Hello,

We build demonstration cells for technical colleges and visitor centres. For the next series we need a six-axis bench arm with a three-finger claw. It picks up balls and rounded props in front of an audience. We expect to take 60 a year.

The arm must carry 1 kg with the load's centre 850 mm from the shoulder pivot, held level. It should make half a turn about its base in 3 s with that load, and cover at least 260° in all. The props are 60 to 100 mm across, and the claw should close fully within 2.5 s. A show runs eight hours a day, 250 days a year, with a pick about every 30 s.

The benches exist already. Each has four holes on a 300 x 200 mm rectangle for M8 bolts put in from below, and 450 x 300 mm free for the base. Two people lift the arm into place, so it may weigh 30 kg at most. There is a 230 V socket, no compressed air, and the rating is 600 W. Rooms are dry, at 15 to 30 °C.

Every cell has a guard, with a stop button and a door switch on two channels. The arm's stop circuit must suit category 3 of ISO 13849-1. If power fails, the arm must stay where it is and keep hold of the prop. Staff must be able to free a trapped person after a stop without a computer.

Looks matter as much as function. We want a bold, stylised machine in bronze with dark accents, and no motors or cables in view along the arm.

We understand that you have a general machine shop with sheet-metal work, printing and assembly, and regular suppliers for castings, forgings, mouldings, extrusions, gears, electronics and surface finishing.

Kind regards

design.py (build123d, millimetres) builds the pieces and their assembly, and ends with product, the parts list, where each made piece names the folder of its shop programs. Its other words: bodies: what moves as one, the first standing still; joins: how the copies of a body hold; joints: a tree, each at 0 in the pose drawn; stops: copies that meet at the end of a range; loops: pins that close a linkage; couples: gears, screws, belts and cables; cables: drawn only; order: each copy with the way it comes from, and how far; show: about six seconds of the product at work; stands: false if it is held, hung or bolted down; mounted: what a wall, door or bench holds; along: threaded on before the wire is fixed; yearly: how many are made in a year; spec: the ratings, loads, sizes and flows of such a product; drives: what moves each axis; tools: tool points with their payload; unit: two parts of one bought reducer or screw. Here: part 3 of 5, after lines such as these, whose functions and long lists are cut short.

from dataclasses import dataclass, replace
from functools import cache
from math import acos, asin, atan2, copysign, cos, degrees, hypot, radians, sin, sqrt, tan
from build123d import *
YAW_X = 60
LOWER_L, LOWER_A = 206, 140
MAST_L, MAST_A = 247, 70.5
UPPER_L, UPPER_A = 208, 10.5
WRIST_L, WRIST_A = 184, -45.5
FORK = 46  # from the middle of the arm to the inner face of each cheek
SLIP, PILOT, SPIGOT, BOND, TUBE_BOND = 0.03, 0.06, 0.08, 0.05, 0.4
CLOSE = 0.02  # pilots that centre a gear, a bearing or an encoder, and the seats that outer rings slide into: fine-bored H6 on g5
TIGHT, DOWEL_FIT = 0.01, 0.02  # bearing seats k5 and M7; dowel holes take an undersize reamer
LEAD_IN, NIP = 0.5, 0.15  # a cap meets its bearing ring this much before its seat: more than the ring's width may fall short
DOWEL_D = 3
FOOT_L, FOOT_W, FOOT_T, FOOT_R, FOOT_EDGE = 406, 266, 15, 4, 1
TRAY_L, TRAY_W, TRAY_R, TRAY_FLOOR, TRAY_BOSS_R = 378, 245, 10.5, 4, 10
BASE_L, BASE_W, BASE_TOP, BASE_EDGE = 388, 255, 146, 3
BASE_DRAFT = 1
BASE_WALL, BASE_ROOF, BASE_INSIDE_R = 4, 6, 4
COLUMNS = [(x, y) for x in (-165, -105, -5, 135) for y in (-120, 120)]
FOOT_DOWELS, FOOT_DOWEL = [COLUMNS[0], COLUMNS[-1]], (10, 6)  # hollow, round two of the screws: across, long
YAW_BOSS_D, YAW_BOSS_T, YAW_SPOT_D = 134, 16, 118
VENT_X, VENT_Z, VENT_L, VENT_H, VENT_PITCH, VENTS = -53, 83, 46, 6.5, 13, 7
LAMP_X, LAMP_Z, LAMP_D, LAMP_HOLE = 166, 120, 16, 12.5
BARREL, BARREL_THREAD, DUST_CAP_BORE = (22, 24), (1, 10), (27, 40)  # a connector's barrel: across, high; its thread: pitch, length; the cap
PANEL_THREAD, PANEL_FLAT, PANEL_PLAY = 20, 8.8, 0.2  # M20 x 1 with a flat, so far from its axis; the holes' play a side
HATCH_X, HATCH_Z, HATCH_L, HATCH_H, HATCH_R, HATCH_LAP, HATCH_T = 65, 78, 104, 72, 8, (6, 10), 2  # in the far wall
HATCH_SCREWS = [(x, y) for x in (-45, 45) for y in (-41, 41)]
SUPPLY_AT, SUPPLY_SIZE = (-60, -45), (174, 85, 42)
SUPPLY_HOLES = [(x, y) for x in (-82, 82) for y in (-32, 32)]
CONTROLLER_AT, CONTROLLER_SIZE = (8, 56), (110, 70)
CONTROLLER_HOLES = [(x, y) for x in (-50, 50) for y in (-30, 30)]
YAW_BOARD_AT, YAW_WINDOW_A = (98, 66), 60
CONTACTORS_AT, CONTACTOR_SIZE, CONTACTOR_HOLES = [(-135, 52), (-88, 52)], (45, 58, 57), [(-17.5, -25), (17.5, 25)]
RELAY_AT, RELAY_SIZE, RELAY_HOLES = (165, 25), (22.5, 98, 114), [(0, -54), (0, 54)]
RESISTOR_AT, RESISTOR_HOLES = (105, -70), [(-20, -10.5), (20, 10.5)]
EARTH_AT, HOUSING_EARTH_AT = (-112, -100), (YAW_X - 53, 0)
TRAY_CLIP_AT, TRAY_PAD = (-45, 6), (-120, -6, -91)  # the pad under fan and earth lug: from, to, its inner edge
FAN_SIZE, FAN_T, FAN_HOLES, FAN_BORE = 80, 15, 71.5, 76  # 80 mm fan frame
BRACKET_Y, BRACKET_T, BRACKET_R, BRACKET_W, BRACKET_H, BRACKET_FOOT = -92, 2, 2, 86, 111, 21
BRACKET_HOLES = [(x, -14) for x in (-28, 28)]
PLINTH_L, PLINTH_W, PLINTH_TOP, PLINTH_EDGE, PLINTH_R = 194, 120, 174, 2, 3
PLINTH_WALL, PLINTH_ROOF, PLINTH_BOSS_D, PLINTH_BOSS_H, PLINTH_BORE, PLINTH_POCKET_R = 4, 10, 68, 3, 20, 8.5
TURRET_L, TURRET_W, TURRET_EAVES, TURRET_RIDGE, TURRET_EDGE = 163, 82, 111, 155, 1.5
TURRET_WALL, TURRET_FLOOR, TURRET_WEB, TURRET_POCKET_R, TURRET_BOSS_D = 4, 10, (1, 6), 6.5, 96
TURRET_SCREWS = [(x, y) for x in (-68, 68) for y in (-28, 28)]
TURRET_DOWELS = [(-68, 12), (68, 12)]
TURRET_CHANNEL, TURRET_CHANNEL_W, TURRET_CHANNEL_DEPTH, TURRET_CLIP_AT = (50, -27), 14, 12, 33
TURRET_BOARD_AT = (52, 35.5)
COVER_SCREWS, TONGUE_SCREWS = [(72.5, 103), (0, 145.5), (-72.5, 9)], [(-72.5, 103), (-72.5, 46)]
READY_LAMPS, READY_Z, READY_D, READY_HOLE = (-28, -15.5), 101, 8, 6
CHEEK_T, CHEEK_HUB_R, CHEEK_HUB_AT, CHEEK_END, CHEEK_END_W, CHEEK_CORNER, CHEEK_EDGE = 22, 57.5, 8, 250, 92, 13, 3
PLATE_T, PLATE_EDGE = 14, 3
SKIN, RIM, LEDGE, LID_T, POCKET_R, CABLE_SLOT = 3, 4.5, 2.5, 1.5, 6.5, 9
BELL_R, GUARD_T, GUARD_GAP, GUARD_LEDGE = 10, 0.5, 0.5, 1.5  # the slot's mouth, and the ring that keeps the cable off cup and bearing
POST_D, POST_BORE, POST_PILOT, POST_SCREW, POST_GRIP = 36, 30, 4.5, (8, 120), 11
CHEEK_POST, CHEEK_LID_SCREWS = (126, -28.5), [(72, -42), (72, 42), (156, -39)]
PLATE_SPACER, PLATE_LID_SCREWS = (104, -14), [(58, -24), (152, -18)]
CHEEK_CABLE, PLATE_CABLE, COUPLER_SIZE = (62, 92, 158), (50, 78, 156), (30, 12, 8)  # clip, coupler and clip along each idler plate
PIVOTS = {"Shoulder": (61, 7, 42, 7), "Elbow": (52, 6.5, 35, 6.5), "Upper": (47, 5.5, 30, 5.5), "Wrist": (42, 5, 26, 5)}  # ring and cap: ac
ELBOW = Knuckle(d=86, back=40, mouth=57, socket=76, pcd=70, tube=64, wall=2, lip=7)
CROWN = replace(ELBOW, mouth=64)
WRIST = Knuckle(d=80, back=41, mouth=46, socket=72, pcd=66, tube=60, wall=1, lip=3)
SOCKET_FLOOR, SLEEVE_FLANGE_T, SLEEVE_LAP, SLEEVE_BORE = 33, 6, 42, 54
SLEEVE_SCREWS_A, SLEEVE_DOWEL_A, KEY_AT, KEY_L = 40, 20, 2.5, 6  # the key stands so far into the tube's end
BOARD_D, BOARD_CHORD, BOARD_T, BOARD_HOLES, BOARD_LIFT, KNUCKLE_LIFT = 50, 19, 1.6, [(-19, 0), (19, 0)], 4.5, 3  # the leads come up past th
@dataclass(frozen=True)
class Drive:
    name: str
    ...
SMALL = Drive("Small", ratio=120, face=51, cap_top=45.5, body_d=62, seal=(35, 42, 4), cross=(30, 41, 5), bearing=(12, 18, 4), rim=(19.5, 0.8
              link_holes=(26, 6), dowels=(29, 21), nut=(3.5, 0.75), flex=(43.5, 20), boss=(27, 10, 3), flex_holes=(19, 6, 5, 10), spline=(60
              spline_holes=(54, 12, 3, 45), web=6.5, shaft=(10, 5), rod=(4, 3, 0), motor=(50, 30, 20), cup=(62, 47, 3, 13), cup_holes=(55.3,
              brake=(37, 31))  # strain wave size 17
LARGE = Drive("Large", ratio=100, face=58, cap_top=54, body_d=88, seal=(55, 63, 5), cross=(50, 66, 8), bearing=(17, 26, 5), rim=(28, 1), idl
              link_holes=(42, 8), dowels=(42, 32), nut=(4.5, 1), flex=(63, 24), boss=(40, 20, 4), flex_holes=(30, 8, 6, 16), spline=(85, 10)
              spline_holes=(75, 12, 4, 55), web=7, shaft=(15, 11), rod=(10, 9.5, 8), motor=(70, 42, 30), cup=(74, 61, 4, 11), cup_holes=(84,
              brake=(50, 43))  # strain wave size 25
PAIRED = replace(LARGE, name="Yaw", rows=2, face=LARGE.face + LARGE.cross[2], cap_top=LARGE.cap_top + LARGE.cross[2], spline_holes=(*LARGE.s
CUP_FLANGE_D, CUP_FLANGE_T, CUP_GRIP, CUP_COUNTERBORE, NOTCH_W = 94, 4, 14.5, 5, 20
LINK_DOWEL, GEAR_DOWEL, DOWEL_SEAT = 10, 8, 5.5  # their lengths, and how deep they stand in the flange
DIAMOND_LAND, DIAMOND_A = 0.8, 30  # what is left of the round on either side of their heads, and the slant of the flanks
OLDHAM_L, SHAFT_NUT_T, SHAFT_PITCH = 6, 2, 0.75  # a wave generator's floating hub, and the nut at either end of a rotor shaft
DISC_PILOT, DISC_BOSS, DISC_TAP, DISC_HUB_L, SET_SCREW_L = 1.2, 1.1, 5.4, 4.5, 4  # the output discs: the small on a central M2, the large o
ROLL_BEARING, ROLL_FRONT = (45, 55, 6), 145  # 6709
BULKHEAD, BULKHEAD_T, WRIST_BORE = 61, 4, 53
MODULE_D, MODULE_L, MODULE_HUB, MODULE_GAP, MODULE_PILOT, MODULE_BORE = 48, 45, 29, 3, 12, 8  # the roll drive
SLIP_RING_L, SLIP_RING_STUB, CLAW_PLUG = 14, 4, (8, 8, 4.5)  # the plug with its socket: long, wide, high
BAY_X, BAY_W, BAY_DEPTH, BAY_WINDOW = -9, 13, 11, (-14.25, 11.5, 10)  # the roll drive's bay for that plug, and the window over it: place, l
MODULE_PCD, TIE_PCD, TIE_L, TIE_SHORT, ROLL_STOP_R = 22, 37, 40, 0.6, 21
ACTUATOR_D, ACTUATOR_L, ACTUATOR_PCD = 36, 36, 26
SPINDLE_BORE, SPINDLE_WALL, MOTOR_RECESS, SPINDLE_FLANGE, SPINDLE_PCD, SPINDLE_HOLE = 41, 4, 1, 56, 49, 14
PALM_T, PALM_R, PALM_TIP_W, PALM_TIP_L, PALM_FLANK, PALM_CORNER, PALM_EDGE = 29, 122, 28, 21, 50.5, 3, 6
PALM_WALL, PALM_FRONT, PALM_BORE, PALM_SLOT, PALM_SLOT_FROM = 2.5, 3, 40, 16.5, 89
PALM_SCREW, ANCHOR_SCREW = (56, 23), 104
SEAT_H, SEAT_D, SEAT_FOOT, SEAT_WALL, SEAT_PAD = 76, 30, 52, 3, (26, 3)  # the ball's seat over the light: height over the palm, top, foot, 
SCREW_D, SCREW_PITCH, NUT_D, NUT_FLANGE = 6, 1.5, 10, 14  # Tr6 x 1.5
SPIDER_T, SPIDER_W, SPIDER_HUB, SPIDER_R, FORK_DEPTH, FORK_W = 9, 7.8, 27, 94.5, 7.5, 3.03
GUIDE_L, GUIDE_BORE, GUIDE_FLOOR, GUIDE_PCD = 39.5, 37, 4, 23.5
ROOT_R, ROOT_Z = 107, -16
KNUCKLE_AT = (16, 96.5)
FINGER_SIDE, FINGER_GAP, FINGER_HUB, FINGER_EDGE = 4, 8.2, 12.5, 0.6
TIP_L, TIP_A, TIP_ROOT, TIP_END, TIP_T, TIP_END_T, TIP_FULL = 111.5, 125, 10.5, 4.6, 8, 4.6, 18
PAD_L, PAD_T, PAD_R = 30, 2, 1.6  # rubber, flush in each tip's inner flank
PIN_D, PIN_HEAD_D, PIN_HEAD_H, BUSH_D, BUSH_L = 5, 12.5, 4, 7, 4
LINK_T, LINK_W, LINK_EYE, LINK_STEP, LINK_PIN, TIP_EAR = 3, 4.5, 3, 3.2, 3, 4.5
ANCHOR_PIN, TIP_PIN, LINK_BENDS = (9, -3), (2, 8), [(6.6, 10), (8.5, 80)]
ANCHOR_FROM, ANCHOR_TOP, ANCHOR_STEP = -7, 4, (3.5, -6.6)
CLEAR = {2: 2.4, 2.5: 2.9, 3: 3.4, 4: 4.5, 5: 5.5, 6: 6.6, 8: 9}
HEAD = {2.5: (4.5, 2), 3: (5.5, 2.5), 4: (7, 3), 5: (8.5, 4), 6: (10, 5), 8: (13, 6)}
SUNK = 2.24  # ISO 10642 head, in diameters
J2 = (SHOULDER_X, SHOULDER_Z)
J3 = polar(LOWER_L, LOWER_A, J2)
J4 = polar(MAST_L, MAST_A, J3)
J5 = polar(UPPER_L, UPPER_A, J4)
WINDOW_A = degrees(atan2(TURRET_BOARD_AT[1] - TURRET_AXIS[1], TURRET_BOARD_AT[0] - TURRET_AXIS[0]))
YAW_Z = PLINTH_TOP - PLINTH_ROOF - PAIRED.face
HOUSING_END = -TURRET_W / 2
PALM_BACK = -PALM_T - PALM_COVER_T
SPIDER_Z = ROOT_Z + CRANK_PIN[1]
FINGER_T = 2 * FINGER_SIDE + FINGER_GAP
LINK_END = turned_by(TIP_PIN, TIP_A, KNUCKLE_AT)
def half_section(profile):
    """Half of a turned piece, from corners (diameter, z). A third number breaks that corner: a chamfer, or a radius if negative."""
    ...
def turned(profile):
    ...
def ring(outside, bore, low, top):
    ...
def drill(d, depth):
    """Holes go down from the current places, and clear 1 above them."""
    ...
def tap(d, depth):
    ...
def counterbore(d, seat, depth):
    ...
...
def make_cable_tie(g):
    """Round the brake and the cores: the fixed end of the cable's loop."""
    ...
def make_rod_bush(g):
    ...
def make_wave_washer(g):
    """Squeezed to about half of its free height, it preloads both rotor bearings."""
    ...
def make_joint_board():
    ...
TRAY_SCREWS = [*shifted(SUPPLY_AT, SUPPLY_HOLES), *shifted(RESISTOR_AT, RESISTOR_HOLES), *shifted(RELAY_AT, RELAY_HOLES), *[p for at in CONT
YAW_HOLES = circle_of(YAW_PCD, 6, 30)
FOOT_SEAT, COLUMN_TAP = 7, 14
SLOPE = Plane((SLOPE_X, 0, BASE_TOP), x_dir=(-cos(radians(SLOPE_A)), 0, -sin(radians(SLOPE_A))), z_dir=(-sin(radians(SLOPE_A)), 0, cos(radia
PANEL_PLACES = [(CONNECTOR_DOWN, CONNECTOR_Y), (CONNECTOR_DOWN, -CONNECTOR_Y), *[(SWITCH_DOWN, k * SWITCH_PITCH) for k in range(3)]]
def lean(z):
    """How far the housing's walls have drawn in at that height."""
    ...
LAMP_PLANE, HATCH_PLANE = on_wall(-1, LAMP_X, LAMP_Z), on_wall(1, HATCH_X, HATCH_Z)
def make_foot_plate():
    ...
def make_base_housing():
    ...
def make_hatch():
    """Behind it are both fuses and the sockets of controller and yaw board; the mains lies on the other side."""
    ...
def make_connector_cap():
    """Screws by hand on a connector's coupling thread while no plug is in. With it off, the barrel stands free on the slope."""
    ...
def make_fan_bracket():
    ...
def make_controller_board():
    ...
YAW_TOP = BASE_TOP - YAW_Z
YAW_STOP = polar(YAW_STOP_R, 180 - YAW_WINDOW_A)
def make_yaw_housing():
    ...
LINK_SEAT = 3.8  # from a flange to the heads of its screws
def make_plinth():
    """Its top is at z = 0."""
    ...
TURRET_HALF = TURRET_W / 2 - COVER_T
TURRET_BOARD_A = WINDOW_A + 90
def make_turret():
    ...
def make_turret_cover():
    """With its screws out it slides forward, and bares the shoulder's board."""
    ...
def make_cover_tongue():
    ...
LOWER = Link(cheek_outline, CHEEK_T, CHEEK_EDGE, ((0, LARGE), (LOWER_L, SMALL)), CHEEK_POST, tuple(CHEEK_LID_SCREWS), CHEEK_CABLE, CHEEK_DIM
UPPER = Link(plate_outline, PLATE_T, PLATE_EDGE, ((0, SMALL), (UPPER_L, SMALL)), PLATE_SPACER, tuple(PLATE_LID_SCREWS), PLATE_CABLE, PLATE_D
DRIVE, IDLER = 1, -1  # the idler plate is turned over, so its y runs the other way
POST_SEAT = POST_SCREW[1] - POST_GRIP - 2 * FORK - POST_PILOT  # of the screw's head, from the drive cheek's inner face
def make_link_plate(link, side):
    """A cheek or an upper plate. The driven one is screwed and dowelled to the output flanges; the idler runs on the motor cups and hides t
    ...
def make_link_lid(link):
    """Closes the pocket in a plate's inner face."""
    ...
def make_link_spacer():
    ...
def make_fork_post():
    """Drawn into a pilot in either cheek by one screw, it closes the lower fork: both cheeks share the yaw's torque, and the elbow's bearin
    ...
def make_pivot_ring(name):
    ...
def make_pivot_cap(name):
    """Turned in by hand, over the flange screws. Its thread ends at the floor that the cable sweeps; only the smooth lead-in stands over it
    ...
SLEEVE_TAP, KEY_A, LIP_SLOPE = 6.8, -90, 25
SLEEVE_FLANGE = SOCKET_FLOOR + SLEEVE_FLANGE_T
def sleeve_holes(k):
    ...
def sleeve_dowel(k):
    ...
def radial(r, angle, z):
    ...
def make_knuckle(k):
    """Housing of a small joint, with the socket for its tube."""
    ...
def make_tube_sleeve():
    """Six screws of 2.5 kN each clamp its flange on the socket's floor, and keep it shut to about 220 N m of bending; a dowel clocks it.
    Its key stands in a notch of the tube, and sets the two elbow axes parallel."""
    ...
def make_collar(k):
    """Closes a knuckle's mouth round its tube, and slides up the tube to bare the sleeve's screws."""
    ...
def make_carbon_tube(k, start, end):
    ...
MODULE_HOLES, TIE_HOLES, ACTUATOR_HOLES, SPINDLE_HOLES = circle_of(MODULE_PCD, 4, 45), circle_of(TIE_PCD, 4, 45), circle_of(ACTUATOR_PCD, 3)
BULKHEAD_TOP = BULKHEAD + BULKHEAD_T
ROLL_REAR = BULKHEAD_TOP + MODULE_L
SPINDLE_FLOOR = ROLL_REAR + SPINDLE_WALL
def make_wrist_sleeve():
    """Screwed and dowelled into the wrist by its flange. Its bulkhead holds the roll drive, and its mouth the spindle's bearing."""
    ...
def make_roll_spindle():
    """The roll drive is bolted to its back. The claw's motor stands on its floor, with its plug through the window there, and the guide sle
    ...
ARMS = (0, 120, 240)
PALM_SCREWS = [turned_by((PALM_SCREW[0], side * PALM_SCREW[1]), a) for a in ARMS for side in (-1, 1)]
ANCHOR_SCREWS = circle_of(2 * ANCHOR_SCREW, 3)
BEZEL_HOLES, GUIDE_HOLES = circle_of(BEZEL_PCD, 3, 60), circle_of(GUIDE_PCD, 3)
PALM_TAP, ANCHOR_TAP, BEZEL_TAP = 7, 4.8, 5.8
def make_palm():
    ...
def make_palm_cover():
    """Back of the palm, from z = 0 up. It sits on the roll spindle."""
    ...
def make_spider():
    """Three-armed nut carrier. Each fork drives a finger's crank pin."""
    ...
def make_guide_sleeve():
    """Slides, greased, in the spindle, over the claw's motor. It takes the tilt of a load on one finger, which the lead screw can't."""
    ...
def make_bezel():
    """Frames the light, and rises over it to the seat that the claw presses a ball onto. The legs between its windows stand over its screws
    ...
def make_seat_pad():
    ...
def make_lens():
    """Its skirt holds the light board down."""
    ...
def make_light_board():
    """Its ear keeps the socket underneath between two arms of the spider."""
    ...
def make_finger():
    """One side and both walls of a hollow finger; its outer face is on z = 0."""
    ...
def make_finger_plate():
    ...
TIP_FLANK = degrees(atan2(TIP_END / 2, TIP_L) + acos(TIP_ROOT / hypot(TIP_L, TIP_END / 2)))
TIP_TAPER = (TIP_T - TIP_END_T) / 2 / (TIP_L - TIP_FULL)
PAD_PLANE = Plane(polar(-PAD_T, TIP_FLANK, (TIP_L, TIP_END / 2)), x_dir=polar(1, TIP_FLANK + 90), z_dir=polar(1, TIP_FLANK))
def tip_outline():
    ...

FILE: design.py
@cache
def pad_seat():
    with BuildSketch() as seat:
        with Locations(Pos(PAD_PLANE.origin) * Rot(0, 0, TIP_FLANK - 90) * Pos(-PAD_L - PAD_R, 0)):
            RectangleRounded(PAD_L + 6, 6, PAD_R, align=(Align.MIN, Align.MIN))
    return seat.sketch


@cache
def pad_outline():
    with BuildSketch() as outline:
        Polygon(*[(x, side * (TIP_END_T / 2 + x * TIP_TAPER)) for side in (-1, 1) for x in (0, PAD_L)[::-side]], align=None)
    return outline.sketch


@cache
def make_tip_pad():
    with BuildPart() as pad:
        extrude(pad_outline(), PAD_T, dir=(0, 0, 1))
    return pad.part


@cache
def tip_step():
    """Room for the link beside the tip's boss."""
    with BuildSketch() as step:
        with Locations((TIP_PIN[0] + LINK_EYE + 0.6, 0)):
            RectangleRounded(30, 40, 2.5, align=(Align.MAX, Align.CENTER))
        Circle(BUSH_D / 2 + 1, mode=Mode.SUBTRACT)
        with Locations((0, BUSH_D / 2 + 1)):
            Rectangle(20, 40, align=(Align.MIN, Align.MAX), mode=Mode.SUBTRACT)
        with Locations((0, -2)):
            Rectangle(60, 40, align=(Align.CENTER, Align.MAX), mode=Mode.SUBTRACT)
        round_corners(2.1)
    return step.sketch


@cache
def make_finger_tip():
    """The link's pin is bonded, not pressed, so its ear carries no hoop stress; the finger's two sides keep the pin in."""
    with BuildPart() as tip:
        extrude(tip_outline(), TIP_T / 2, both=True)
        with BuildSketch(Plane.XZ):
            Polygon(*[(x, side * t / 2) for side in (-1, 1) for x, t in ((-TIP_L, TIP_T), (TIP_FULL, TIP_T), (TIP_L, TIP_END_T))[::-side]], align=None)
        extrude(amount=2 * TIP_ROOT, both=True, mode=Mode.INTERSECT)
        extrude(Plane.XY.offset(TIP_T / 2) * tip_step(), LINK_STEP, dir=(0, 0, -1), mode=Mode.SUBTRACT)
        extrude(pad_seat(), TIP_T, both=True, mode=Mode.SUBTRACT)
        for d, place in ((BUSH_D, (0, 0)), (LINK_PIN + CLOSE, TIP_PIN)):
            with level(TIP_T / 2, [place]):
                drill(d, TIP_T)
    return tip.part


@cache
def anchor_outline():
    with BuildSketch() as outline:
        back, end = -PALM_T - ROOT_Z, PALM_R - ROOT_R
        Polygon((ANCHOR_FROM, back), (end, back), (end, ANCHOR_TOP), (ANCHOR_FROM, ANCHOR_TOP), align=None)
        fillet(outline.vertices().sort_by_distance((end, back, 0))[0], PALM_EDGE)
    return outline.sketch


@cache
def anchor_step():
    with BuildSketch() as step:
        with Locations(ANCHOR_STEP):
            RectangleRounded(30, 30, 2.5, align=(Align.MIN, Align.MIN))
    return step.sketch


@cache
def make_link_anchor():
    """Closes the end of a palm arm, and holds the fixed end of the tip's link."""
    with BuildPart() as anchor:
        extrude(anchor_outline(), TIP_T / 2, both=True)
        extrude(Plane.XY.offset(TIP_T / 2) * anchor_step(), -LINK_STEP, mode=Mode.SUBTRACT)
        for d, place in ((PIN_D, (0, 0)), (LINK_PIN - DOWEL_FIT, ANCHOR_PIN)):
            with level(TIP_T / 2, [place]):
                drill(d, TIP_T)
        with Locations(Plane((ANCHOR_SCREW - ROOT_R, -PALM_T - ROOT_Z, 0), z_dir=(0, -1, 0))):
            tap(3, ANCHOR_TAP)
    return anchor.part


@cache
def tip_link_outline():
    path = [ANCHOR_PIN, *LINK_BENDS, LINK_END]
    with BuildSketch() as outline:
        for a, b in zip(path, path[1:]):
            strip(a, b, LINK_W)
        with Locations(ANCHOR_PIN, LINK_END):
            Circle(LINK_EYE)
    return outline.sketch


@cache
def make_tip_link():
    with BuildPart() as link:
        extrude(tip_link_outline(), LINK_T, dir=(0, 0, 1))
        with level(LINK_T, [ANCHOR_PIN, LINK_END]):
            drill(LINK_PIN + SLIP, LINK_T)
    return link.part


PIN_STUD, PIN_TAP, PIN_RELIEF = 7, 8, (2.3, 1.5)  # M3


def pin_head():
    return [(0, PIN_HEAD_H), (PIN_HEAD_D, PIN_HEAD_H, 2), (PIN_HEAD_D, 0)]


def finger_pin_profile(grip):
    return [*pin_head(), (PIN_D - SLIP, 0), (PIN_D - SLIP, -grip + 0.1, 0.3), (0, -grip + 0.1)]


@cache
def make_finger_pin(grip):
    with BuildPart() as pin:
        revolve(half_section(finger_pin_profile(grip)), Axis.Z)
        with level(-grip + 0.1, [(0, 0)], down=True):
            tap(3, PIN_TAP)
    return pin.part


def pin_screw_profile():
    relief, length = PIN_RELIEF
    return [*pin_head(), (relief, 0), (relief, -length), (3, -length), (3, -PIN_STUD, 0.3), (0, -PIN_STUD)]


@cache
def make_pin_screw():
    """Its plain head, like the pin's, is turned with a collet key."""
    return turned(pin_screw_profile())


# ======== Other bought parts ========

def key_socket(across, top, depth):
    with BuildSketch(Plane.XY.offset(top)) as hexagon:
        RegularPolygon(across / 2, 6, major_radius=False)
    extrude(hexagon.sketch, -depth, mode=Mode.SUBTRACT)


@cache
def make_cap_screw(d, length):
    head, key = HEAD[d]
    with BuildPart() as screw:
        revolve(half_section([(0, d), (head, d, d / 10), (head, 0), (d, 0), (d, -length, 0.12 * d), (0, -length)]), Axis.Z)
        key_socket(key, d, 0.55 * d)
    return screw.part


@cache
def make_sunk_screw(d, length):
    with BuildPart() as screw:
        revolve(half_section([(0, 0), (SUNK * d, 0), (d, -(SUNK - 1) * d / 2), (d, -length, d / 10), (0, -length)]), Axis.Z)
        key_socket(0.62 * d, 0, 0.44 * d)
    return screw.part


@cache
def make_button_screw(length):
    """M3."""
    with BuildPart() as screw:
        revolve(half_section([(0, 1.65), (2.6, 1.65), (4.8, 1, -1.5), (5.7, 0.25), (5.7, 0), (3, 0), (3, -length, 0.36), (0, -length)]), Axis.Z)
        key_socket(2, 1.65, 1.1)
    return screw.part


@cache
def make_set_screw():
    """M3."""
    with BuildPart() as screw:
        revolve(half_section([(0, 0), (3, 0), (3, -SET_SCREW_L, 0.36), (0, -SET_SCREW_L)]), Axis.Z)
        key_socket(1.5, 0, 1.5)
    return screw.part


@cache
def make_dowel(d, length):
    return turned([(0, 0), (d, 0, d / 10), (d, length, d / 10), (0, length)])

@cache
def make_diamond_pin(length):
    """Pressed in beside a spigot, with its lands along the dowels' circle: it carries torque, and leaves the mating hole 0.04 either way along the radius."""
    head, proud, lead = DOWEL_D - CLOSE, length - DOWEL_SEAT, DOWEL_D / 10
    land = sqrt(head ** 2 - DIAMOND_LAND ** 2) / 2
    waist = DIAMOND_LAND / 2 + land * tan(radians(DIAMOND_A))
    point = waist / tan(radians(DIAMOND_A))
    with BuildPart() as pin:
        revolve(half_section([(0, 0), (head, 0, lead), (head, proud), (DOWEL_D, proud), (DOWEL_D, length, lead), (0, length)]), Axis.Z)
        with BuildSketch():
            Circle(DOWEL_D)
            Polygon((waist, 0), (0, point), (-waist, 0), (0, -point), align=None, mode=Mode.SUBTRACT)
        extrude(amount=proud, mode=Mode.SUBTRACT)
    return pin.part


@cache
def make_hollow_dowel():
    d, length = FOOT_DOWEL
    return turned([(CLEAR[6], 0), (d, 0, 0.3), (d, length, 0.3), (CLEAR[6], length)])


@cache
def make_board_spacer(lift):
    return ring(6, 3.2, 0, lift)


@cache
def make_bush():
    return ring(BUSH_D + SLIP, PIN_D, 0, BUSH_L)


LUG_T = 2


def make_supply():
    length, width, height = SUPPLY_SIZE
    with BuildPart() as supply:
        Box(length, width, LUG_T, align=(Align.CENTER, Align.CENTER, Align.MIN))
        Box(length - 24, width, height, align=(Align.CENTER, Align.CENTER, Align.MIN))
        with Locations(*[(side * (length / 2 - 7), 0, LUG_T) for side in (-1, 1)]):
            Box(10, 40, 16, align=(Align.CENTER, Align.CENTER, Align.MIN))  # terminal blocks
        with level(LUG_T, SUPPLY_HOLES):
            drill(CLEAR[3], LUG_T)
    return supply.part


def make_resistor():
    with BuildPart() as resistor:
        Box(50, 29, LUG_T, align=(Align.CENTER, Align.CENTER, Align.MIN))
        Box(50, 14, 16, align=(Align.CENTER, Align.CENTER, Align.MIN))
        with Locations((0, 0, 9)):
            Cylinder(1.2, 70, rotation=(0, 90, 0))
        with level(LUG_T, RESISTOR_HOLES):
            drill(CLEAR[3], LUG_T)
    return resistor.part


@cache
def make_contactor():
    width, length, height = CONTACTOR_SIZE
    with BuildPart() as contactor:
        for size in ((width, length, LUG_T), (width - 18, length, height - 15), (width, length - 18, height)):
            Box(*size, align=(Align.CENTER, Align.CENTER, Align.MIN))
        with level(LUG_T, CONTACTOR_HOLES):
            drill(CLEAR[3], LUG_T)
    return contactor.part


def make_safety_relay():
    width, length, _ = RELAY_SIZE
    with BuildPart() as relay:
        for size in ((width, length + 18, LUG_T), RELAY_SIZE):
            Box(*size, align=(Align.CENTER, Align.CENTER, Align.MIN))
        with level(LUG_T, RELAY_HOLES):
            drill(CLEAR[3], LUG_T)
    return relay.part


@cache
def make_coupler():
    with BuildPart() as coupler:  # plug and socket, mated
        Box(*COUPLER_SIZE, align=(Align.CENTER, Align.CENTER, Align.MIN))
    return coupler.part


@cache
def make_earth_lug():
    with BuildPart() as lug:
        with BuildSketch():
            Circle(4.5)
            Rectangle(4, 16, align=(Align.CENTER, Align.MIN))
            Circle(2.15, mode=Mode.SUBTRACT)
        extrude(amount=1)
        with Locations((0, 12, 2)):
            Cylinder(1.9, 8, rotation=(90, 0, 0))
    return lug.part


@cache
def make_lock_washer():
    return ring(8, 4.3, 0, 0.5)


def make_cable_liner():
    return ring(LARGE.rod[2] - BOND, 6, rod_end(LARGE) - 1, PAIRED.face + 1)


def make_cable_bush():
    return turned([(PLINTH_BORE - 2, 0, -0.8), (PLINTH_BORE - BOND, 0), (PLINTH_BORE - BOND, -PLINTH_ROOF), (PLINTH_BORE - 2, -PLINTH_ROOF)])


CLIP_BASE = 1.2


@cache
def make_cable_clip(d):
    with BuildPart() as clip:
        Box(12, 12, CLIP_BASE - 0.2, align=(Align.CENTER, Align.CENTER, Align.MIN))
        Box(6, d + 2.4, CLIP_BASE + d + 1.2, align=(Align.CENTER, Align.CENTER, Align.MIN))
        with Locations((0, 0, CLIP_BASE + d / 2)):
            Cylinder(d / 2 + 0.05, 6, rotation=(0, 90, 0), mode=Mode.SUBTRACT)
    return clip.part


FAN_THREADS = [(x * FAN_HOLES / 2, y * FAN_HOLES / 2) for x in (-1, 1) for y in (-1, 1)]


def make_fan():
    with BuildPart() as fan:
        with BuildSketch():
            RectangleRounded(FAN_SIZE, FAN_SIZE, 4)
            Circle(FAN_BORE / 2, mode=Mode.SUBTRACT)
            with Locations(FAN_THREADS):
                Circle(2, mode=Mode.SUBTRACT)
            Circle(16)
            with PolarLocations(26, 7):
                Rectangle(27, 9, rotation=20)
        extrude(amount=FAN_T)
    return fan.part


MESH_T = 0.5


def make_vent_mesh():
    with BuildPart() as mesh:
        Box(VENT_L + 10, VENTS * VENT_PITCH + 4, MESH_T, align=(Align.CENTER, Align.CENTER, Align.MIN))
    return mesh.part


def panel_part(profile):
    """Its thread has a flat, for the one in its hole."""
    with BuildPart() as part:
        revolve(half_section(profile), Axis.Z)
        with Locations((PANEL_FLAT, 0)):
            Box(PANEL_THREAD, PANEL_THREAD, 2 * PANEL_THREAD, align=(Align.MIN, Align.CENTER, Align.MAX), mode=Mode.SUBTRACT)
    return part.part


@cache
def make_connector():
    d, h = BARREL
    return panel_part([(0, 12), (17, 12), (17, h), (d, h, 0.5), (d, 2), (26, 2), (26, 0), (PANEL_THREAD, 0), (PANEL_THREAD, -18), (16, -18), (16, -24), (0, -24)])


@cache
def make_switch():
    return panel_part([(0, 5), (16, 5, -1), (16, 2), (24, 2, -1), (24, 0), (PANEL_THREAD, 0), (PANEL_THREAD, -14), (17, -14), (17, -28), (0, -28)])


def make_selector():
    with BuildPart() as selector:
        add(make_switch())
        with Locations((0, 0, 5)):
            Box(14, 4, 7, align=(Align.CENTER, Align.CENTER, Align.MIN))
    return selector.part


def make_panel_nut(d):
    with BuildPart() as nut:
        with BuildSketch():
            RegularPolygon(d / 2 + 2, 6, major_radius=False)
            Circle(d / 2, mode=Mode.SUBTRACT)
        extrude(amount=4)
    return nut.part


def make_lamp(head, body, length):
    return turned([(0, 1), (head, 1, -0.8), (head, 0), (body, 0), (body, -length, LEAD_IN), (0, -length)])


MOTOR_TAP, MOTOR_SHAFT_IN, MODULE_HUB_L = 6.5, 8, 9
MODULE_FACE, MODULE_SOCKET, TIE_SEAT = BULKHEAD_TOP + MODULE_GAP, ROLL_REAR - 6, SPINDLE_FLOOR - TIE_SHORT - TIE_L
STOP_PIN_L, STOP_PIN_PROUD = 6, MODULE_GAP - 0.5


def make_roll_motor():
    """The drive's case, which turns with the hand. Its bay is open to the side, so the claw's drive is plugged in after both are bolted to the spindle."""
    hub, shaft, spigot, floor = MODULE_HUB + 0.1, MODULE_BORE + 2.1, SPINDLE_HOLE - CLOSE, BULKHEAD_TOP + MODULE_HUB_L + 0.1
    with BuildPart() as case:
        revolve(half_section([(0, ROLL_REAR), (spigot - 3, ROLL_REAR), (spigot - 3, ROLL_REAR + 2), (spigot, ROLL_REAR + 2, 0.3), (spigot, ROLL_REAR), (MODULE_D, ROLL_REAR, LEAD_IN),
                              (MODULE_D, MODULE_FACE, LEAD_IN), (hub, MODULE_FACE), (hub, floor), (shaft, floor), (shaft, MODULE_SOCKET), (0, MODULE_SOCKET)]), Axis.Z)
        with level(MODULE_FACE, TIE_HOLES, down=True):
            counterbore(3, TIE_SEAT - MODULE_FACE, MODULE_L)
        with level(MODULE_FACE, [(ROLL_STOP_R, 0)], down=True):
            drill(DOWEL_D + SLIP, STOP_PIN_L - STOP_PIN_PROUD)
        with Locations((BAY_X, 0, ROLL_REAR)):
            Box(MODULE_D / 2, BAY_W, BAY_DEPTH, align=(Align.MAX, Align.CENTER, Align.MAX), mode=Mode.SUBTRACT)
    return case.part


def make_roll_shaft():
    """The drive's hollow output, which stands still on the bulkhead."""
    spigot, top, end = MODULE_PILOT - CLOSE, BULKHEAD_TOP + MODULE_HUB_L, MODULE_SOCKET - SLIP_RING_STUB
    with BuildPart() as output:
        revolve(half_section([(MODULE_BORE, BULKHEAD + 1, 1), (spigot, BULKHEAD + 1, LEAD_IN), (spigot, BULKHEAD_TOP), (MODULE_HUB, BULKHEAD_TOP, 0.3), (MODULE_HUB, top),
                              (MODULE_BORE + 2, top), (MODULE_BORE + 2, end), (MODULE_BORE, end)]), Axis.Z)
        with level(BULKHEAD_TOP, MODULE_HOLES, down=True):
            drill(3, MOTOR_TAP)
    return output.part


SLIP_RING_TOP = MODULE_SOCKET - SLIP_RING_STUB


def make_slip_ring():
    """A capsule in the far end of the hollow output: no lead twists with the roll."""
    return ring(MODULE_BORE, 0, SLIP_RING_TOP - SLIP_RING_L, SLIP_RING_TOP)


def make_slip_ring_rotor():
    return ring(MODULE_BORE / 2, 0, SLIP_RING_TOP + 0.1, MODULE_SOCKET)


def make_claw_plug():
    with BuildPart() as plug:  # with its socket, mated
        with Locations((BAY_X, 0, ROLL_REAR - BAY_DEPTH)):
            Box(*CLAW_PLUG, align=(Align.MAX, Align.CENTER, Align.MIN))
    return plug.part


def make_claw_motor():
    with BuildPart() as motor:
        revolve(half_section([(SCREW_D + 0.06, 0), (ACTUATOR_D, 0, LEAD_IN), (ACTUATOR_D, -ACTUATOR_L, 0.3), (0, -ACTUATOR_L), (0, -MOTOR_SHAFT_IN - 0.1), (SCREW_D + 0.06, -MOTOR_SHAFT_IN - 0.1)]), Axis.Z)
        with level(-ACTUATOR_L, ACTUATOR_HOLES, down=True):
            drill(3, MOTOR_TAP)
    return motor.part


CLAW_MOTOR_Z = SPINDLE_FLOOR + ACTUATOR_L
LEAD_SCREW_L = WRIST_L - CLAW_MOTOR_Z - 1


def make_lead_screw():
    return turned([(0, -MOTOR_SHAFT_IN), (SCREW_D, -MOTOR_SHAFT_IN), (SCREW_D, LEAD_SCREW_L, LEAD_IN), (0, LEAD_SCREW_L)])


def make_claw_nut():
    half = SPIDER_T / 2
    return turned([(SCREW_D, -half), (NUT_D - BOND, -half, 0.3), (NUT_D - BOND, half), (NUT_FLANGE, half), (NUT_FLANGE, half + 1.5), (SCREW_D, half + 1.5)])


# ======== Places ========

def across(at, angle):
    """On a pitch axis: x along the link, z toward the driven side."""
    return Plane((at[0], 0, at[1]), x_dir=(cos(radians(angle)), 0, sin(radians(angle))), z_dir=(0, 1, 0)).location


def along(at, angle):
    """On a pitch axis: z along the tube."""
    return Plane((at[0], 0, at[1]), x_dir=(-sin(radians(angle)), 0, cos(radians(angle))), z_dir=(cos(radians(angle)), 0, sin(radians(angle)))).location


OVER = Rot(180, 0, 0)


def on(place, z, points, down=False):
    return [place * Pos(x, y, z) * (OVER if down else Rot()) for x, y in points]


@dataclass
class Joint:
    name: str
    g: Drive
    number: int  # among the joints of its size
    case: Location
    out: Location
    housing: str
    holder: str  # the body that carries the housing
    driven: str  # the body on the output flange
    board: Location

    front = property(lambda j: PAIRED if j.name == "yaw" else j.g)  # the sizes of its output group
    lift = property(lambda j: j.front.face - j.g.face)


PLINTH_AT = Pos(YAW_X, 0, PLINTH_TOP)
KNUCKLES = [along(J3, MAST_A), along(J4, MAST_A + 180), along(J5, WRIST_A)]
KNUCKLE_BOARD = Pos(0, 0, SOCKET_FLOOR + KNUCKLE_LIFT)
YAW_AT = Pos(YAW_X, 0, YAW_Z)
JOINTS = [
    Joint("yaw", LARGE, 1, YAW_AT * Rot(0, 0, YAW_WINDOW_A), YAW_AT, "Yaw housing-1", "base", "turret",
          Pos(*YAW_BOARD_AT, TRAY_FLOOR + BOARD_LIFT) * Rot(0, 0, YAW_WINDOW_A + 90)),
    Joint("shoulder", LARGE, 2, across(J2, WINDOW_A), across(J2, LOWER_A), "Turret-1", "turret", "lower link",
          PLINTH_AT * Plane.XZ.location * Pos(*TURRET_BOARD_AT, BOARD_LIFT - TURRET_WEB[0]) * Rot(0, 0, TURRET_BOARD_A)),
    Joint("lower elbow", SMALL, 1, across(J3, MAST_A), across(J3, LOWER_A), "Elbow knuckle-1", "mast", "lower link", KNUCKLES[0] * KNUCKLE_BOARD),
    Joint("upper elbow", SMALL, 2, across(J4, MAST_A + 180), across(J4, UPPER_A), "Upper knuckle-1", "mast", "upper link", KNUCKLES[1] * KNUCKLE_BOARD),
    Joint("wrist", SMALL, 3, across(J5, WRIST_A), across(J5, UPPER_A), "Wrist knuckle-1", "forearm", "upper link", KNUCKLES[2] * KNUCKLE_BOARD),
]
YAW, SHOULDER, LOWER_ELBOW, UPPER_ELBOW, WRIST_JOINT = JOINTS
BIG, LITTLE = JOINTS[:2], JOINTS[2:]
LOWER_AT, UPPER_AT, FOREARM = SHOULDER.out, UPPER_ELBOW.out, KNUCKLES[2]
HAND = FOREARM * Pos(0, 0, WRIST_L)
FINGERS = [HAND * Rot(0, 0, a) * Pos(ROOT_R, 0, ROOT_Z) * Plane.XZ.location for a in ARMS]
TIPS = [at * Pos(*KNUCKLE_AT) * Rot(0, 0, TIP_A) for at in FINGERS]
ON_SLOPE = [SLOPE.location * Pos(*p) for p in PANEL_PLACES]
BRACKET_AT = Pos(VENT_X, BRACKET_Y, FOOT_T)
FAN_AT = BRACKET_AT * Plane.XZ.location * Pos(0, VENT_Z - FOOT_T, BRACKET_T)
MESHES = [Plane((VENT_X, side * (BASE_W / 2 - BASE_WALL - lean(VENT_Z)), VENT_Z), x_dir=(1, 0, 0),
                z_dir=(0, -side * cos(radians(BASE_DRAFT)), -sin(radians(BASE_DRAFT)))).location for side in (-1, 1)]
READY_AT = [PLINTH_AT * Plane.YZ.location * Pos(y, READY_Z, TURRET_L / 2) for y in READY_LAMPS]
CONTROLLER = Pos(*CONTROLLER_AT, TRAY_FLOOR + BOARD_LIFT)
FOREARM_END = WRIST_L + PALM_BACK - 1
EARTHS = [Pos(*EARTH_AT, FOOT_T) * Rot(0, 0, 90), Pos(*HOUSING_EARTH_AT, BASE_TOP - YAW_BOSS_T) * OVER]
COVER_PLANE = PLINTH_AT * Plane.XZ.location
BUS_D = 4.5
CHEEK_RUN, PLATE_RUN = (on(at, SKIN - FORK - link.t, [(x, 0) for x in link.cable]) for at, link in ((LOWER_AT, LOWER), (UPPER_AT, UPPER)))
YAW_CLIPS = [Pos(*TRAY_CLIP_AT, TRAY_FLOOR), PLINTH_AT * Rot(0, 0, degrees(atan2(*TURRET_CHANNEL[::-1]))) * Pos(TURRET_CLIP_AT, 0)]
KEYS = [k * radial(ELBOW.tube / 2 - 0.1 - KEY_L, KEY_A, SLEEVE_FLANGE + KEY_AT).location for k in KNUCKLES[:2]]
SOCKETED = list(zip(KNUCKLES, (ELBOW, CROWN, WRIST)))


def flanks(joint, z):
    """Places on both sides of a pitch joint, looking outward: the driven side first."""
    return [joint.out * Pos(0, 0, z), joint.out * OVER * Pos(0, 0, z)]


def front_bearings(joints):
    return [j.case * Pos(0, 0, j.g.web_low) for j in joints]


def rear_bearings(joints):
    return [j.case * Pos(0, 0, j.g.rear_bearing) for j in joints]


def cross_bearings(joints):
    return [j.case * Pos(0, 0, j.g.cross_low + row * j.g.cross[2]) for j in joints for row in range(j.front.rows)]


def shaft_nuts(joints):
    return [j.case * Pos(0, 0, z) for j in joints for z in (j.g.hub_top, j.g.disc_low - SHAFT_NUT_T)]


def guards(joints):
    return [j.out * Pos(0, 0, -FORK - j.g.idler[2] - GUARD_GAP - GUARD_T) for j in joints]


def idler_bearings(joints):
    return [j.case * Pos(0, 0, -FORK - j.g.idler[2]) for j in joints]


ROLL_BEARING_AT = FOREARM * Pos(0, 0, ROLL_FRONT - ROLL_BEARING[2])
BOARD_FEET = [*[at for j in BIG for at in on(j.board, 0, BOARD_HOLES)], *on(CONTROLLER, 0, CONTROLLER_HOLES)]
KNUCKLE_FEET = [at for j in LITTLE for at in on(j.board, 0, BOARD_HOLES)]

if __name__ == "__main__":
    assembly = Compound(children=[
        Pos() * make_foot_plate(),  # Foot plate-1
        Pos() * make_base_housing(),  # Base housing-1
        *[at * make_cap_screw(6, 20) for at in on(Pos(), FOOT_SEAT, COLUMNS, down=True)],  # Foot screw
        *[at * make_hollow_dowel() for at in on(Pos(), FOOT_T - FOOT_DOWEL[1] / 2, FOOT_DOWELS)],  # Foot dowel
        HATCH_PLANE.location * make_hatch(),  # Hatch-1
        *[at * make_button_screw(6) for at in on(HATCH_PLANE.location, HATCH_T, HATCH_SCREWS)],  # Hatch screw
        ON_SLOPE[0] * make_connector(),  # Mains connector-1
        ON_SLOPE[1] * make_connector(),  # Data connector-1
        *[at * make_connector_cap() for at in ON_SLOPE[:2]],  # Connector cap
        ON_SLOPE[2] * make_switch(),  # Mains switch-1
        ON_SLOPE[3] * make_switch(),  # Release button-1
        ON_SLOPE[4] * make_selector(),  # Axis selector-1
        *[at * Pos(0, 0, -BASE_WALL) * OVER * make_panel_nut(PANEL_THREAD) for at in ON_SLOPE],  # Panel nut
        LAMP_PLANE.location * make_lamp(LAMP_D, 12, 18),  # Status lamp-1
        LAMP_PLANE.location * Pos(0, 0, -BASE_WALL) * OVER * make_panel_nut(12),  # Lamp nut-1
        *[at * make_vent_mesh() for at in MESHES],  # Vent mesh
        Pos(*SUPPLY_AT, TRAY_FLOOR) * make_supply(),  # Power supply-1
        Pos(*RESISTOR_AT, TRAY_FLOOR) * make_resistor(),  # Braking resistor-1
        *[at * make_contactor() for at in on(Pos(), TRAY_FLOOR, CONTACTORS_AT)],  # Contactor
        Pos(*RELAY_AT, TRAY_FLOOR) * make_safety_relay(),  # Safety relay-1
        *[at * make_cap_screw(3, 6) for at in on(Pos(), TRAY_FLOOR + LUG_T, TRAY_SCREWS)],  # Tray screw
        *[at * make_cable_clip(BUS_D) for at in YAW_CLIPS],  # Yaw clip
        *[at * make_lock_washer() for at in EARTHS],  # Toothed washer
        *[at * Pos(0, 0, 0.5) * make_earth_lug() for at in EARTHS],  # Earth lug
        *[at * Pos(0, 0, 1.5) * make_cap_screw(4, 6) for at in EARTHS],  # Earth screw
        BRACKET_AT * make_fan_bracket(),  # Fan bracket-1
        FAN_AT * make_fan(),  # Fan-1
        *[at * make_cap_screw(4, 10) for at in on(BRACKET_AT, BRACKET_T, BRACKET_HOLES) + on(FAN_AT, -BRACKET_T, FAN_THREADS, down=True)],  # Fan screw
        CONTROLLER * make_controller_board(),  # Controller board-1
        *[j.board * make_joint_board() for j in JOINTS],  # Joint board
        *[at * Pos(0, 0, -BOARD_LIFT) * make_board_spacer(BOARD_LIFT) for at in BOARD_FEET],  # Board spacer
        *[at * Pos(0, 0, -KNUCKLE_LIFT) * make_board_spacer(KNUCKLE_LIFT) for at in KNUCKLE_FEET],  # Knuckle spacer
        *[at * Pos(0, 0, BOARD_T) * make_cap_screw(3, 10) for at in BOARD_FEET + KNUCKLE_FEET],  # Board screw

        YAW.case * make_yaw_housing(),  # Yaw housing-1
        YAW.case * make_gear_sleeve(PAIRED),  # Yaw gear sleeve-1
        YAW.out * make_output_flange(PAIRED),  # Yaw output flange-1
        *[at * make_cap_screw(*PAIRED.spline_holes[2:]) for at in on(YAW.case, PAIRED.spline_seat, spline_holes(PAIRED))],  # Yaw spline screw
        *[at * make_cap_screw(5, 16) for at in on(Pos(YAW_X, 0), BASE_TOP - YAW_BOSS_T, YAW_HOLES, down=True)],  # Yaw screw
        YAW.case * Pos(*YAW_STOP, YAW_TOP) * make_cap_screw(6, 8),  # Yaw stop screw-1
        YAW.out * make_cable_liner(),  # Cable liner-1
        PLINTH_AT * make_plinth(),  # Plinth-1
        PLINTH_AT * make_cable_bush(),  # Cable bush-1
        PLINTH_AT * make_turret(),  # Turret-1
        *[at * make_cap_screw(6, 20) for at in on(PLINTH_AT, -PLINTH_ROOF, TURRET_SCREWS, down=True)],  # Turret screw
        *[at * make_dowel(5, 16) for at in on(PLINTH_AT, -8, TURRET_DOWELS)],  # Turret dowel
        *[COVER_PLANE * Pos(0, 0, z) * make_turret_cover() for z in (TURRET_HALF, -TURRET_W / 2)],  # Turret cover
        *[COVER_PLANE * Pos(0, 0, z) * make_cover_tongue() for z in (TURRET_HALF, -TURRET_W / 2)],  # Cover tongue
        *[at * make_button_screw(6) for side in (1, -1) for at in on(COVER_PLANE, side * TURRET_W / 2, COVER_SCREWS + TONGUE_SCREWS, down=side < 0)],  # Cover screw
        *[at * make_lamp(READY_D, READY_HOLE - BOND, 14) for at in READY_AT],  # Ready lamp

        *[j.case * Pos(0, 0, j.lift) * make_bearing_cap(LARGE) for j in BIG],  # Large bearing cap
        SHOULDER.case * make_gear_sleeve(LARGE),  # Large gear sleeve-1
        *[j.case * make_motor_cup(LARGE) for j in BIG],  # Large motor cup
        *[j.case * make_rotor_shaft(LARGE) for j in BIG],  # Large rotor shaft
        SHOULDER.out * make_output_flange(LARGE),  # Large output flange-1
        *[j.out * make_encoder_rod(LARGE) for j in BIG],  # Large encoder rod
        *[j.case * Pos(0, 0, j.lift) * make_seal(LARGE) for j in BIG],  # Large seal
        *[j.case * make_circular_spline(LARGE) for j in BIG],  # Large circular spline
        *[j.out * make_flexspline(LARGE) for j in BIG],  # Large flexspline
        *[j.case * make_wave_generator(LARGE) for j in BIG],  # Large wave generator
        *[j.case * make_stator(LARGE) for j in BIG],  # Large stator
        *[j.case * make_rotor(LARGE) for j in BIG],  # Large rotor
        *[j.case * make_brake(LARGE) for j in BIG],  # Large brake
        *[j.case * make_brake_disc(LARGE) for j in BIG],  # Large brake disc
        *[j.case * make_encoder_head(LARGE) for j in BIG],  # Large encoder head
        *[j.case * make_motor_disc(LARGE) for j in BIG],  # Large motor disc
        *[j.out * make_output_disc(LARGE) for j in BIG],  # Large output disc
        *[j.out * make_bearing_nut(LARGE) for j in BIG],  # Large bearing nut
        *[j.case * make_rod_bush(LARGE) for j in BIG],  # Large rod bush
        *[j.case * Pos(0, 0, LARGE.cup_lip) * make_wave_washer(LARGE) for j in BIG],  # Large wave washer
        *[at * make_inner_ring(LARGE.cross) for at in cross_bearings(BIG)],  # Large cross bearing inner
        *[at * make_inner_ring(LARGE.bearing) for at in front_bearings(BIG)],  # Large flanged bearing inner
        *[at * make_inner_ring(LARGE.bearing) for at in rear_bearings(BIG)],  # Large rotor bearing inner
        *[at * make_inner_ring(LARGE.idler) for at in idler_bearings([SHOULDER])],  # Large idler bearing inner
        *[at * make_outer_ring(LARGE.cross) for at in cross_bearings(BIG)],  # Large cross bearing outer
        *[at * make_flanged_ring(LARGE) for at in front_bearings(BIG)],  # Large flanged bearing outer
        *[at * make_outer_ring(LARGE.bearing) for at in rear_bearings(BIG)],  # Large rotor bearing outer
        *[at * make_outer_ring(LARGE.idler) for at in idler_bearings([SHOULDER])],  # Large idler bearing outer
        *[at * make_cap_screw(*LARGE.spline_holes[2:]) for at in on(SHOULDER.case, LARGE.spline_seat, spline_holes(LARGE))],  # Large spline screw
        *[at * make_cap_screw(*LARGE.flex_holes[2:]) for j in BIG for at in on(j.out, LARGE.flex_top - LARGE.boss[2], flex_holes(LARGE), down=True)],  # Large flexspline screw
        *[at * make_cap_screw(5, 12) for j in BIG for at in on(j.out, j.front.face + LINK_SEAT, link_holes(LARGE))],  # Large flange screw
        *[at * make_cap_screw(2.5, 20) for j in BIG for at in on(j.case, LARGE.brake_low - 2, brake_holes(LARGE), down=True)],  # Large brake screw
        *[j.out * SET_SCREW_PLANE.location * make_set_screw() for j in BIG],  # Large disc screw
        *[at * make_shaft_nut(LARGE) for at in shaft_nuts(BIG)],  # Large shaft nut
        *[j.case * make_cable_tie(LARGE) for j in [SHOULDER]],  # Large cable tie
        *[at * make_cable_guard(LARGE) for at in guards([SHOULDER])],  # Large cable guard

        *[j.case * make_bearing_cap(SMALL) for j in LITTLE],  # Small bearing cap
        *[j.case * make_gear_sleeve(SMALL) for j in LITTLE],  # Small gear sleeve
        *[j.case * make_motor_cup(SMALL) for j in LITTLE],  # Small motor cup
        *[j.case * make_rotor_shaft(SMALL) for j in LITTLE],  # Small rotor shaft
        *[j.out * make_output_flange(SMALL) for j in LITTLE],  # Small output flange
        *[j.out * make_encoder_rod(SMALL) for j in LITTLE],  # Small encoder rod
        *[j.case * make_seal(SMALL) for j in LITTLE],  # Small seal
        *[j.case * make_circular_spline(SMALL) for j in LITTLE],  # Small circular spline
        *[j.out * make_flexspline(SMALL) for j in LITTLE],  # Small flexspline
        *[j.case * make_wave_generator(SMALL) for j in LITTLE],  # Small wave generator
        *[j.case * make_stator(SMALL) for j in LITTLE],  # Small stator
        *[j.case * make_rotor(SMALL) for j in LITTLE],  # Small rotor
        *[j.case * make_brake(SMALL) for j in LITTLE],  # Small brake
        *[j.case * make_brake_disc(SMALL) for j in LITTLE],  # Small brake disc
        *[j.case * make_encoder_head(SMALL) for j in LITTLE],  # Small encoder head
        *[j.case * make_motor_disc(SMALL) for j in LITTLE],  # Small motor disc
        *[j.out * make_output_disc(SMALL) for j in LITTLE],  # Small output disc
        *[j.out * make_bearing_nut(SMALL) for j in LITTLE],  # Small bearing nut
        *[j.case * make_rod_bush(SMALL) for j in LITTLE],  # Small rod bush

        *[j.case * Pos(0, 0, SMALL.cup_lip) * make_wave_washer(SMALL) for j in LITTLE],  # Small wave washer
        *[at * make_inner_ring(SMALL.cross) for at in cross_bearings(LITTLE)],  # Small cross bearing inner
        *[at * make_inner_ring(SMALL.bearing) for at in front_bearings(LITTLE)],  # Small flanged bearing inner
        *[at * make_inner_ring(SMALL.bearing) for at in rear_bearings(LITTLE)],  # Small rotor bearing inner
        *[at * make_inner_ring(SMALL.idler) for at in idler_bearings(LITTLE)],  # Small idler bearing inner
        *[at * make_outer_ring(SMALL.cross) for at in cross_bearings(LITTLE)],  # Small cross bearing outer
        *[at * make_flanged_ring(SMALL) for at in front_bearings(LITTLE)],  # Small flanged bearing outer
        *[at * make_outer_ring(SMALL.bearing) for at in rear_bearings(LITTLE)],  # Small rotor bearing outer
        *[at * make_outer_ring(SMALL.idler) for at in idler_bearings(LITTLE)],  # Small idler bearing outer
        *[at * make_cap_screw(*SMALL.spline_holes[2:]) for j in LITTLE for at in on(j.case, SMALL.spline_seat, spline_holes(SMALL))],  # Small spline screw
        *[at * make_cap_screw(*SMALL.flex_holes[2:]) for j in LITTLE for at in on(j.out, SMALL.flex_top - SMALL.boss[2], flex_holes(SMALL), down=True)],  # Small flexspline screw
        *[at * make_cap_screw(5, 12) for j in LITTLE for at in on(j.out, SMALL.face + LINK_SEAT, link_holes(SMALL))],  # Small flange screw
        *[at * make_cap_screw(2.5, 20) for j in LITTLE for at in on(j.case, SMALL.brake_low - 2, brake_holes(SMALL), down=True)],  # Small brake screw
        *[j.out * Pos(0, 0, SMALL.encoder_low - DISC_BOSS) * OVER * make_sunk_screw(2, 6) for j in LITTLE],  # Small disc screw
        *[at * make_shaft_nut(SMALL) for at in shaft_nuts(LITTLE)],  # Small shaft nut
        *[j.case * make_cable_tie(SMALL) for j in LITTLE],  # Small cable tie
        *[at * make_cable_guard(SMALL) for at in guards(LITTLE)],  # Small cable guard
        *[at * make_sunk_screw(4, 10) for j in BIG for at in on(j.case, HOUSING_END - CUP_FLANGE_T, cup_holes(LARGE), down=True)],  # Cup screw
        *[at * make_cap_screw(2.5, 20) for j in LITTLE for at in on(j.case, SMALL.cup_top - CUP_GRIP, cup_holes(SMALL), down=True)],  # Small cup screw
        *[at * make_diamond_pin(LINK_DOWEL) for j in JOINTS for at in on(j.out, j.front.face - DOWEL_SEAT + LINK_DOWEL, link_dowels(j.g), down=True)],  # Link dowel
        *[at * Rot(0, 0, gear_dowel_angle(j.g)) * make_diamond_pin(GEAR_DOWEL) for j in JOINTS for at in on(j.out, j.g.flex_top + DOWEL_SEAT - GEAR_DOWEL, gear_dowels(j.g))],  # Gear dowel

        LOWER_AT * Pos(0, 0, FORK) * make_link_plate(LOWER, DRIVE),  # Drive cheek-1
        LOWER_AT * OVER * Pos(0, 0, FORK) * make_link_plate(LOWER, IDLER),  # Idler cheek-1
        *[LOWER_AT * Pos(0, 0, z) * make_link_lid(LOWER) for z in (FORK, -FORK - LID_T)],  # Cheek lid
        UPPER_AT * Pos(0, 0, FORK) * make_link_plate(UPPER, DRIVE),  # Drive plate-1
        UPPER_AT * OVER * Pos(0, 0, FORK) * make_link_plate(UPPER, IDLER),  # Idler plate-1
        *[UPPER_AT * Pos(0, 0, z) * make_link_lid(UPPER) for z in (FORK, -FORK - LID_T)],  # Plate lid
        *[at * make_button_screw(6) for side in (DRIVE, IDLER) for at in on(LOWER_AT, side * FORK, LOWER.screws, down=side > 0)],  # Cheek lid screw
        *[at * make_button_screw(6) for side in (DRIVE, IDLER) for at in on(UPPER_AT, side * FORK, UPPER.screws, down=side > 0)],  # Plate lid screw
        *[at * make_cable_clip(BUS_D) for at in CHEEK_RUN[::2]],  # Cheek clip
        *[at * make_cable_clip(BUS_D) for at in PLATE_RUN[::2]],  # Plate clip
        *[run[1] * make_coupler() for run in (CHEEK_RUN, PLATE_RUN)],  # Bus coupler
        LOWER_AT * Pos(*CHEEK_POST) * make_fork_post(),  # Fork post-1
        LOWER_AT * Pos(*CHEEK_POST, FORK + POST_SEAT) * make_cap_screw(*POST_SCREW),  # Post screw-1
        UPPER_AT * Pos(*PLATE_SPACER) * make_link_spacer(),  # Link spacer-1
        UPPER_AT * Pos(*PLATE_SPACER, FORK + PLATE_T) * make_sunk_screw(5, 30),  # Spacer screw-1
        *[at * make_pivot_ring("Shoulder") for at in flanks(SHOULDER, FORK + CHEEK_T)],  # Shoulder ring
        *[at * make_pivot_cap("Shoulder") for at in flanks(SHOULDER, FORK + CHEEK_T + PIVOTS["Shoulder"][1])],  # Shoulder cap
        *[at * make_pivot_ring("Elbow") for at in flanks(LOWER_ELBOW, FORK + CHEEK_T)],  # Elbow ring
        *[at * make_pivot_cap("Elbow") for at in flanks(LOWER_ELBOW, FORK + CHEEK_T + PIVOTS["Elbow"][1])],  # Elbow cap
        *[at * make_pivot_ring("Upper") for at in flanks(UPPER_ELBOW, FORK + PLATE_T)],  # Upper ring
        *[at * make_pivot_cap("Upper") for at in flanks(UPPER_ELBOW, FORK + PLATE_T + PIVOTS["Upper"][1])],  # Upper cap
        *[at * make_pivot_ring("Wrist") for at in flanks(WRIST_JOINT, FORK + PLATE_T)],  # Wrist ring
        *[at * make_pivot_cap("Wrist") for at in flanks(WRIST_JOINT, FORK + PLATE_T + PIVOTS["Wrist"][1])],  # Wrist cap

        KNUCKLES[0] * make_knuckle(ELBOW),  # Elbow knuckle-1
        KNUCKLES[1] * make_knuckle(CROWN),  # Upper knuckle-1
        *[k * make_tube_sleeve() for k in KNUCKLES[:2]],  # Tube sleeve
        *[at * make_cap_screw(3, 12) for place, k in SOCKETED[:2] for at in on(place, SLEEVE_FLANGE, sleeve_holes(k))],  # Sleeve screw
        *[at * make_dowel(DOWEL_D, LINK_DOWEL) for place, k in SOCKETED[:2] for at in on(place, SOCKET_FLOOR - DOWEL_SEAT, sleeve_dowel(k))],  # Sleeve dowel
        *[place * Pos(0, 0, k.mouth) * make_collar(ELBOW) for place, k in SOCKETED[:2]],  # Elbow collar
        *[at * make_dowel(DOWEL_D, KEY_L) for at in KEYS],  # Tube key
        KNUCKLES[0] * make_carbon_tube(ELBOW, SLEEVE_FLANGE, MAST_L - SLEEVE_FLANGE),  # Mast tube-1
        FOREARM * make_knuckle(WRIST),  # Wrist knuckle-1
        FOREARM * make_wrist_sleeve(),  # Wrist sleeve-1
        *[at * make_cap_screw(3, 12) for at in on(FOREARM, SLEEVE_FLANGE, sleeve_holes(WRIST))],  # Wrist screw
        FOREARM * Pos(*sleeve_dowel(WRIST)[0], SOCKET_FLOOR - DOWEL_SEAT) * make_dowel(DOWEL_D, LINK_DOWEL),  # Wrist dowel-1
        FOREARM * Pos(0, 0, WRIST.mouth) * make_collar(WRIST),  # Wrist collar-1
        FOREARM * make_carbon_tube(WRIST, SLEEVE_FLANGE, FOREARM_END),  # Forearm tube-1
        FOREARM * make_roll_motor(),  # Roll motor-1
        FOREARM * make_roll_shaft(),  # Roll motor shaft-1
        FOREARM * make_slip_ring(),  # Slip ring-1
        FOREARM * make_slip_ring_rotor(),  # Slip ring rotor-1
        FOREARM * make_claw_plug(),  # Claw plug-1
        *[at * make_sunk_screw(3, 10) for at in on(FOREARM, BULKHEAD, MODULE_HOLES, down=True)],  # Roll motor screw
        *[at * make_cap_screw(3, TIE_L) for at in on(FOREARM, TIE_SEAT, TIE_HOLES, down=True)],  # Tie screw
        *[FOREARM * Pos(x, 0, z) * make_dowel(DOWEL_D, STOP_PIN_L)
          for x, z in ((ROLL_STOP_R, MODULE_FACE - STOP_PIN_PROUD), (-ROLL_STOP_R, BULKHEAD_TOP + STOP_PIN_PROUD - STOP_PIN_L))],  # Roll stop pin
        ROLL_BEARING_AT * make_inner_ring(ROLL_BEARING),  # Roll bearing inner-1
        ROLL_BEARING_AT * make_outer_ring(ROLL_BEARING),  # Roll bearing outer-1
        FOREARM * make_roll_spindle(),  # Roll spindle-1
        *[at * make_sunk_screw(3, 10) for at in on(FOREARM, ROLL_REAR, ACTUATOR_HOLES, down=True)],  # Claw motor screw

        HAND * make_palm(),  # Palm-1
        HAND * Pos(0, 0, PALM_BACK) * make_palm_cover(),  # Palm cover-1
        *[at * make_sunk_screw(3, 8) for at in on(HAND, -PALM_T, SPINDLE_HOLES)],  # Spindle screw
        *[at * make_sunk_screw(3, 10) for at in on(HAND, PALM_BACK, PALM_SCREWS, down=True)],  # Palm screw
        *[at * make_sunk_screw(3, 8) for at in on(HAND, PALM_BACK, ANCHOR_SCREWS, down=True)],  # Anchor screw
        FOREARM * Pos(0, 0, CLAW_MOTOR_Z) * make_claw_motor(),  # Claw motor-1
        FOREARM * Pos(0, 0, CLAW_MOTOR_Z) * make_lead_screw(),  # Lead screw-1
        HAND * Pos(0, 0, SPIDER_Z) * make_claw_nut(),  # Claw nut-1
        HAND * Pos(0, 0, SPIDER_Z) * make_spider(),  # Spider-1
        HAND * Pos(0, 0, SPIDER_Z - SPIDER_T / 2) * make_guide_sleeve(),  # Guide sleeve-1
        *[at * make_sunk_screw(5, 12) for at in on(HAND, SPIDER_Z - SPIDER_T / 2 - GUIDE_FLOOR, GUIDE_HOLES, down=True)],  # Guide screw
        HAND * make_bezel(),  # Bezel-1
        HAND * Pos(0, 0, SEAT_H - SEAT_PAD[1]) * make_seat_pad(),  # Seat pad-1
        HAND * make_lens(),  # Lens-1
        HAND * make_light_board(),  # Light board-1
        *[at * make_sunk_screw(2.5, 8) for at in on(HAND, -PALM_FRONT, BEZEL_HOLES, down=True)],  # Bezel screw
        *[at * Pos(0, 0, -FINGER_T / 2) * make_finger() for at in FINGERS],  # Finger
        *[at * Pos(0, 0, FINGER_GAP / 2) * make_finger_plate() for at in FINGERS],  # Finger plate
        *[at * make_finger_tip() for at in TIPS],  # Finger tip
        *[at * PAD_PLANE.location * make_tip_pad() for at in TIPS],  # Tip pad
        *[at * make_link_anchor() for at in FINGERS],  # Link anchor
        *[at * Pos(0, 0, TIP_T / 2 - LINK_STEP + 0.1) * make_tip_link() for at in FINGERS],  # Tip link
        *[at * Pos(0, 0, z) * make_bush() for at in FINGERS for z in (-FINGER_T / 2, FINGER_GAP / 2)],  # Root bush
        *[at * Pos(0, 0, z) * make_bush() for at in TIPS for z in (-BUSH_L, 0)],  # Tip bush
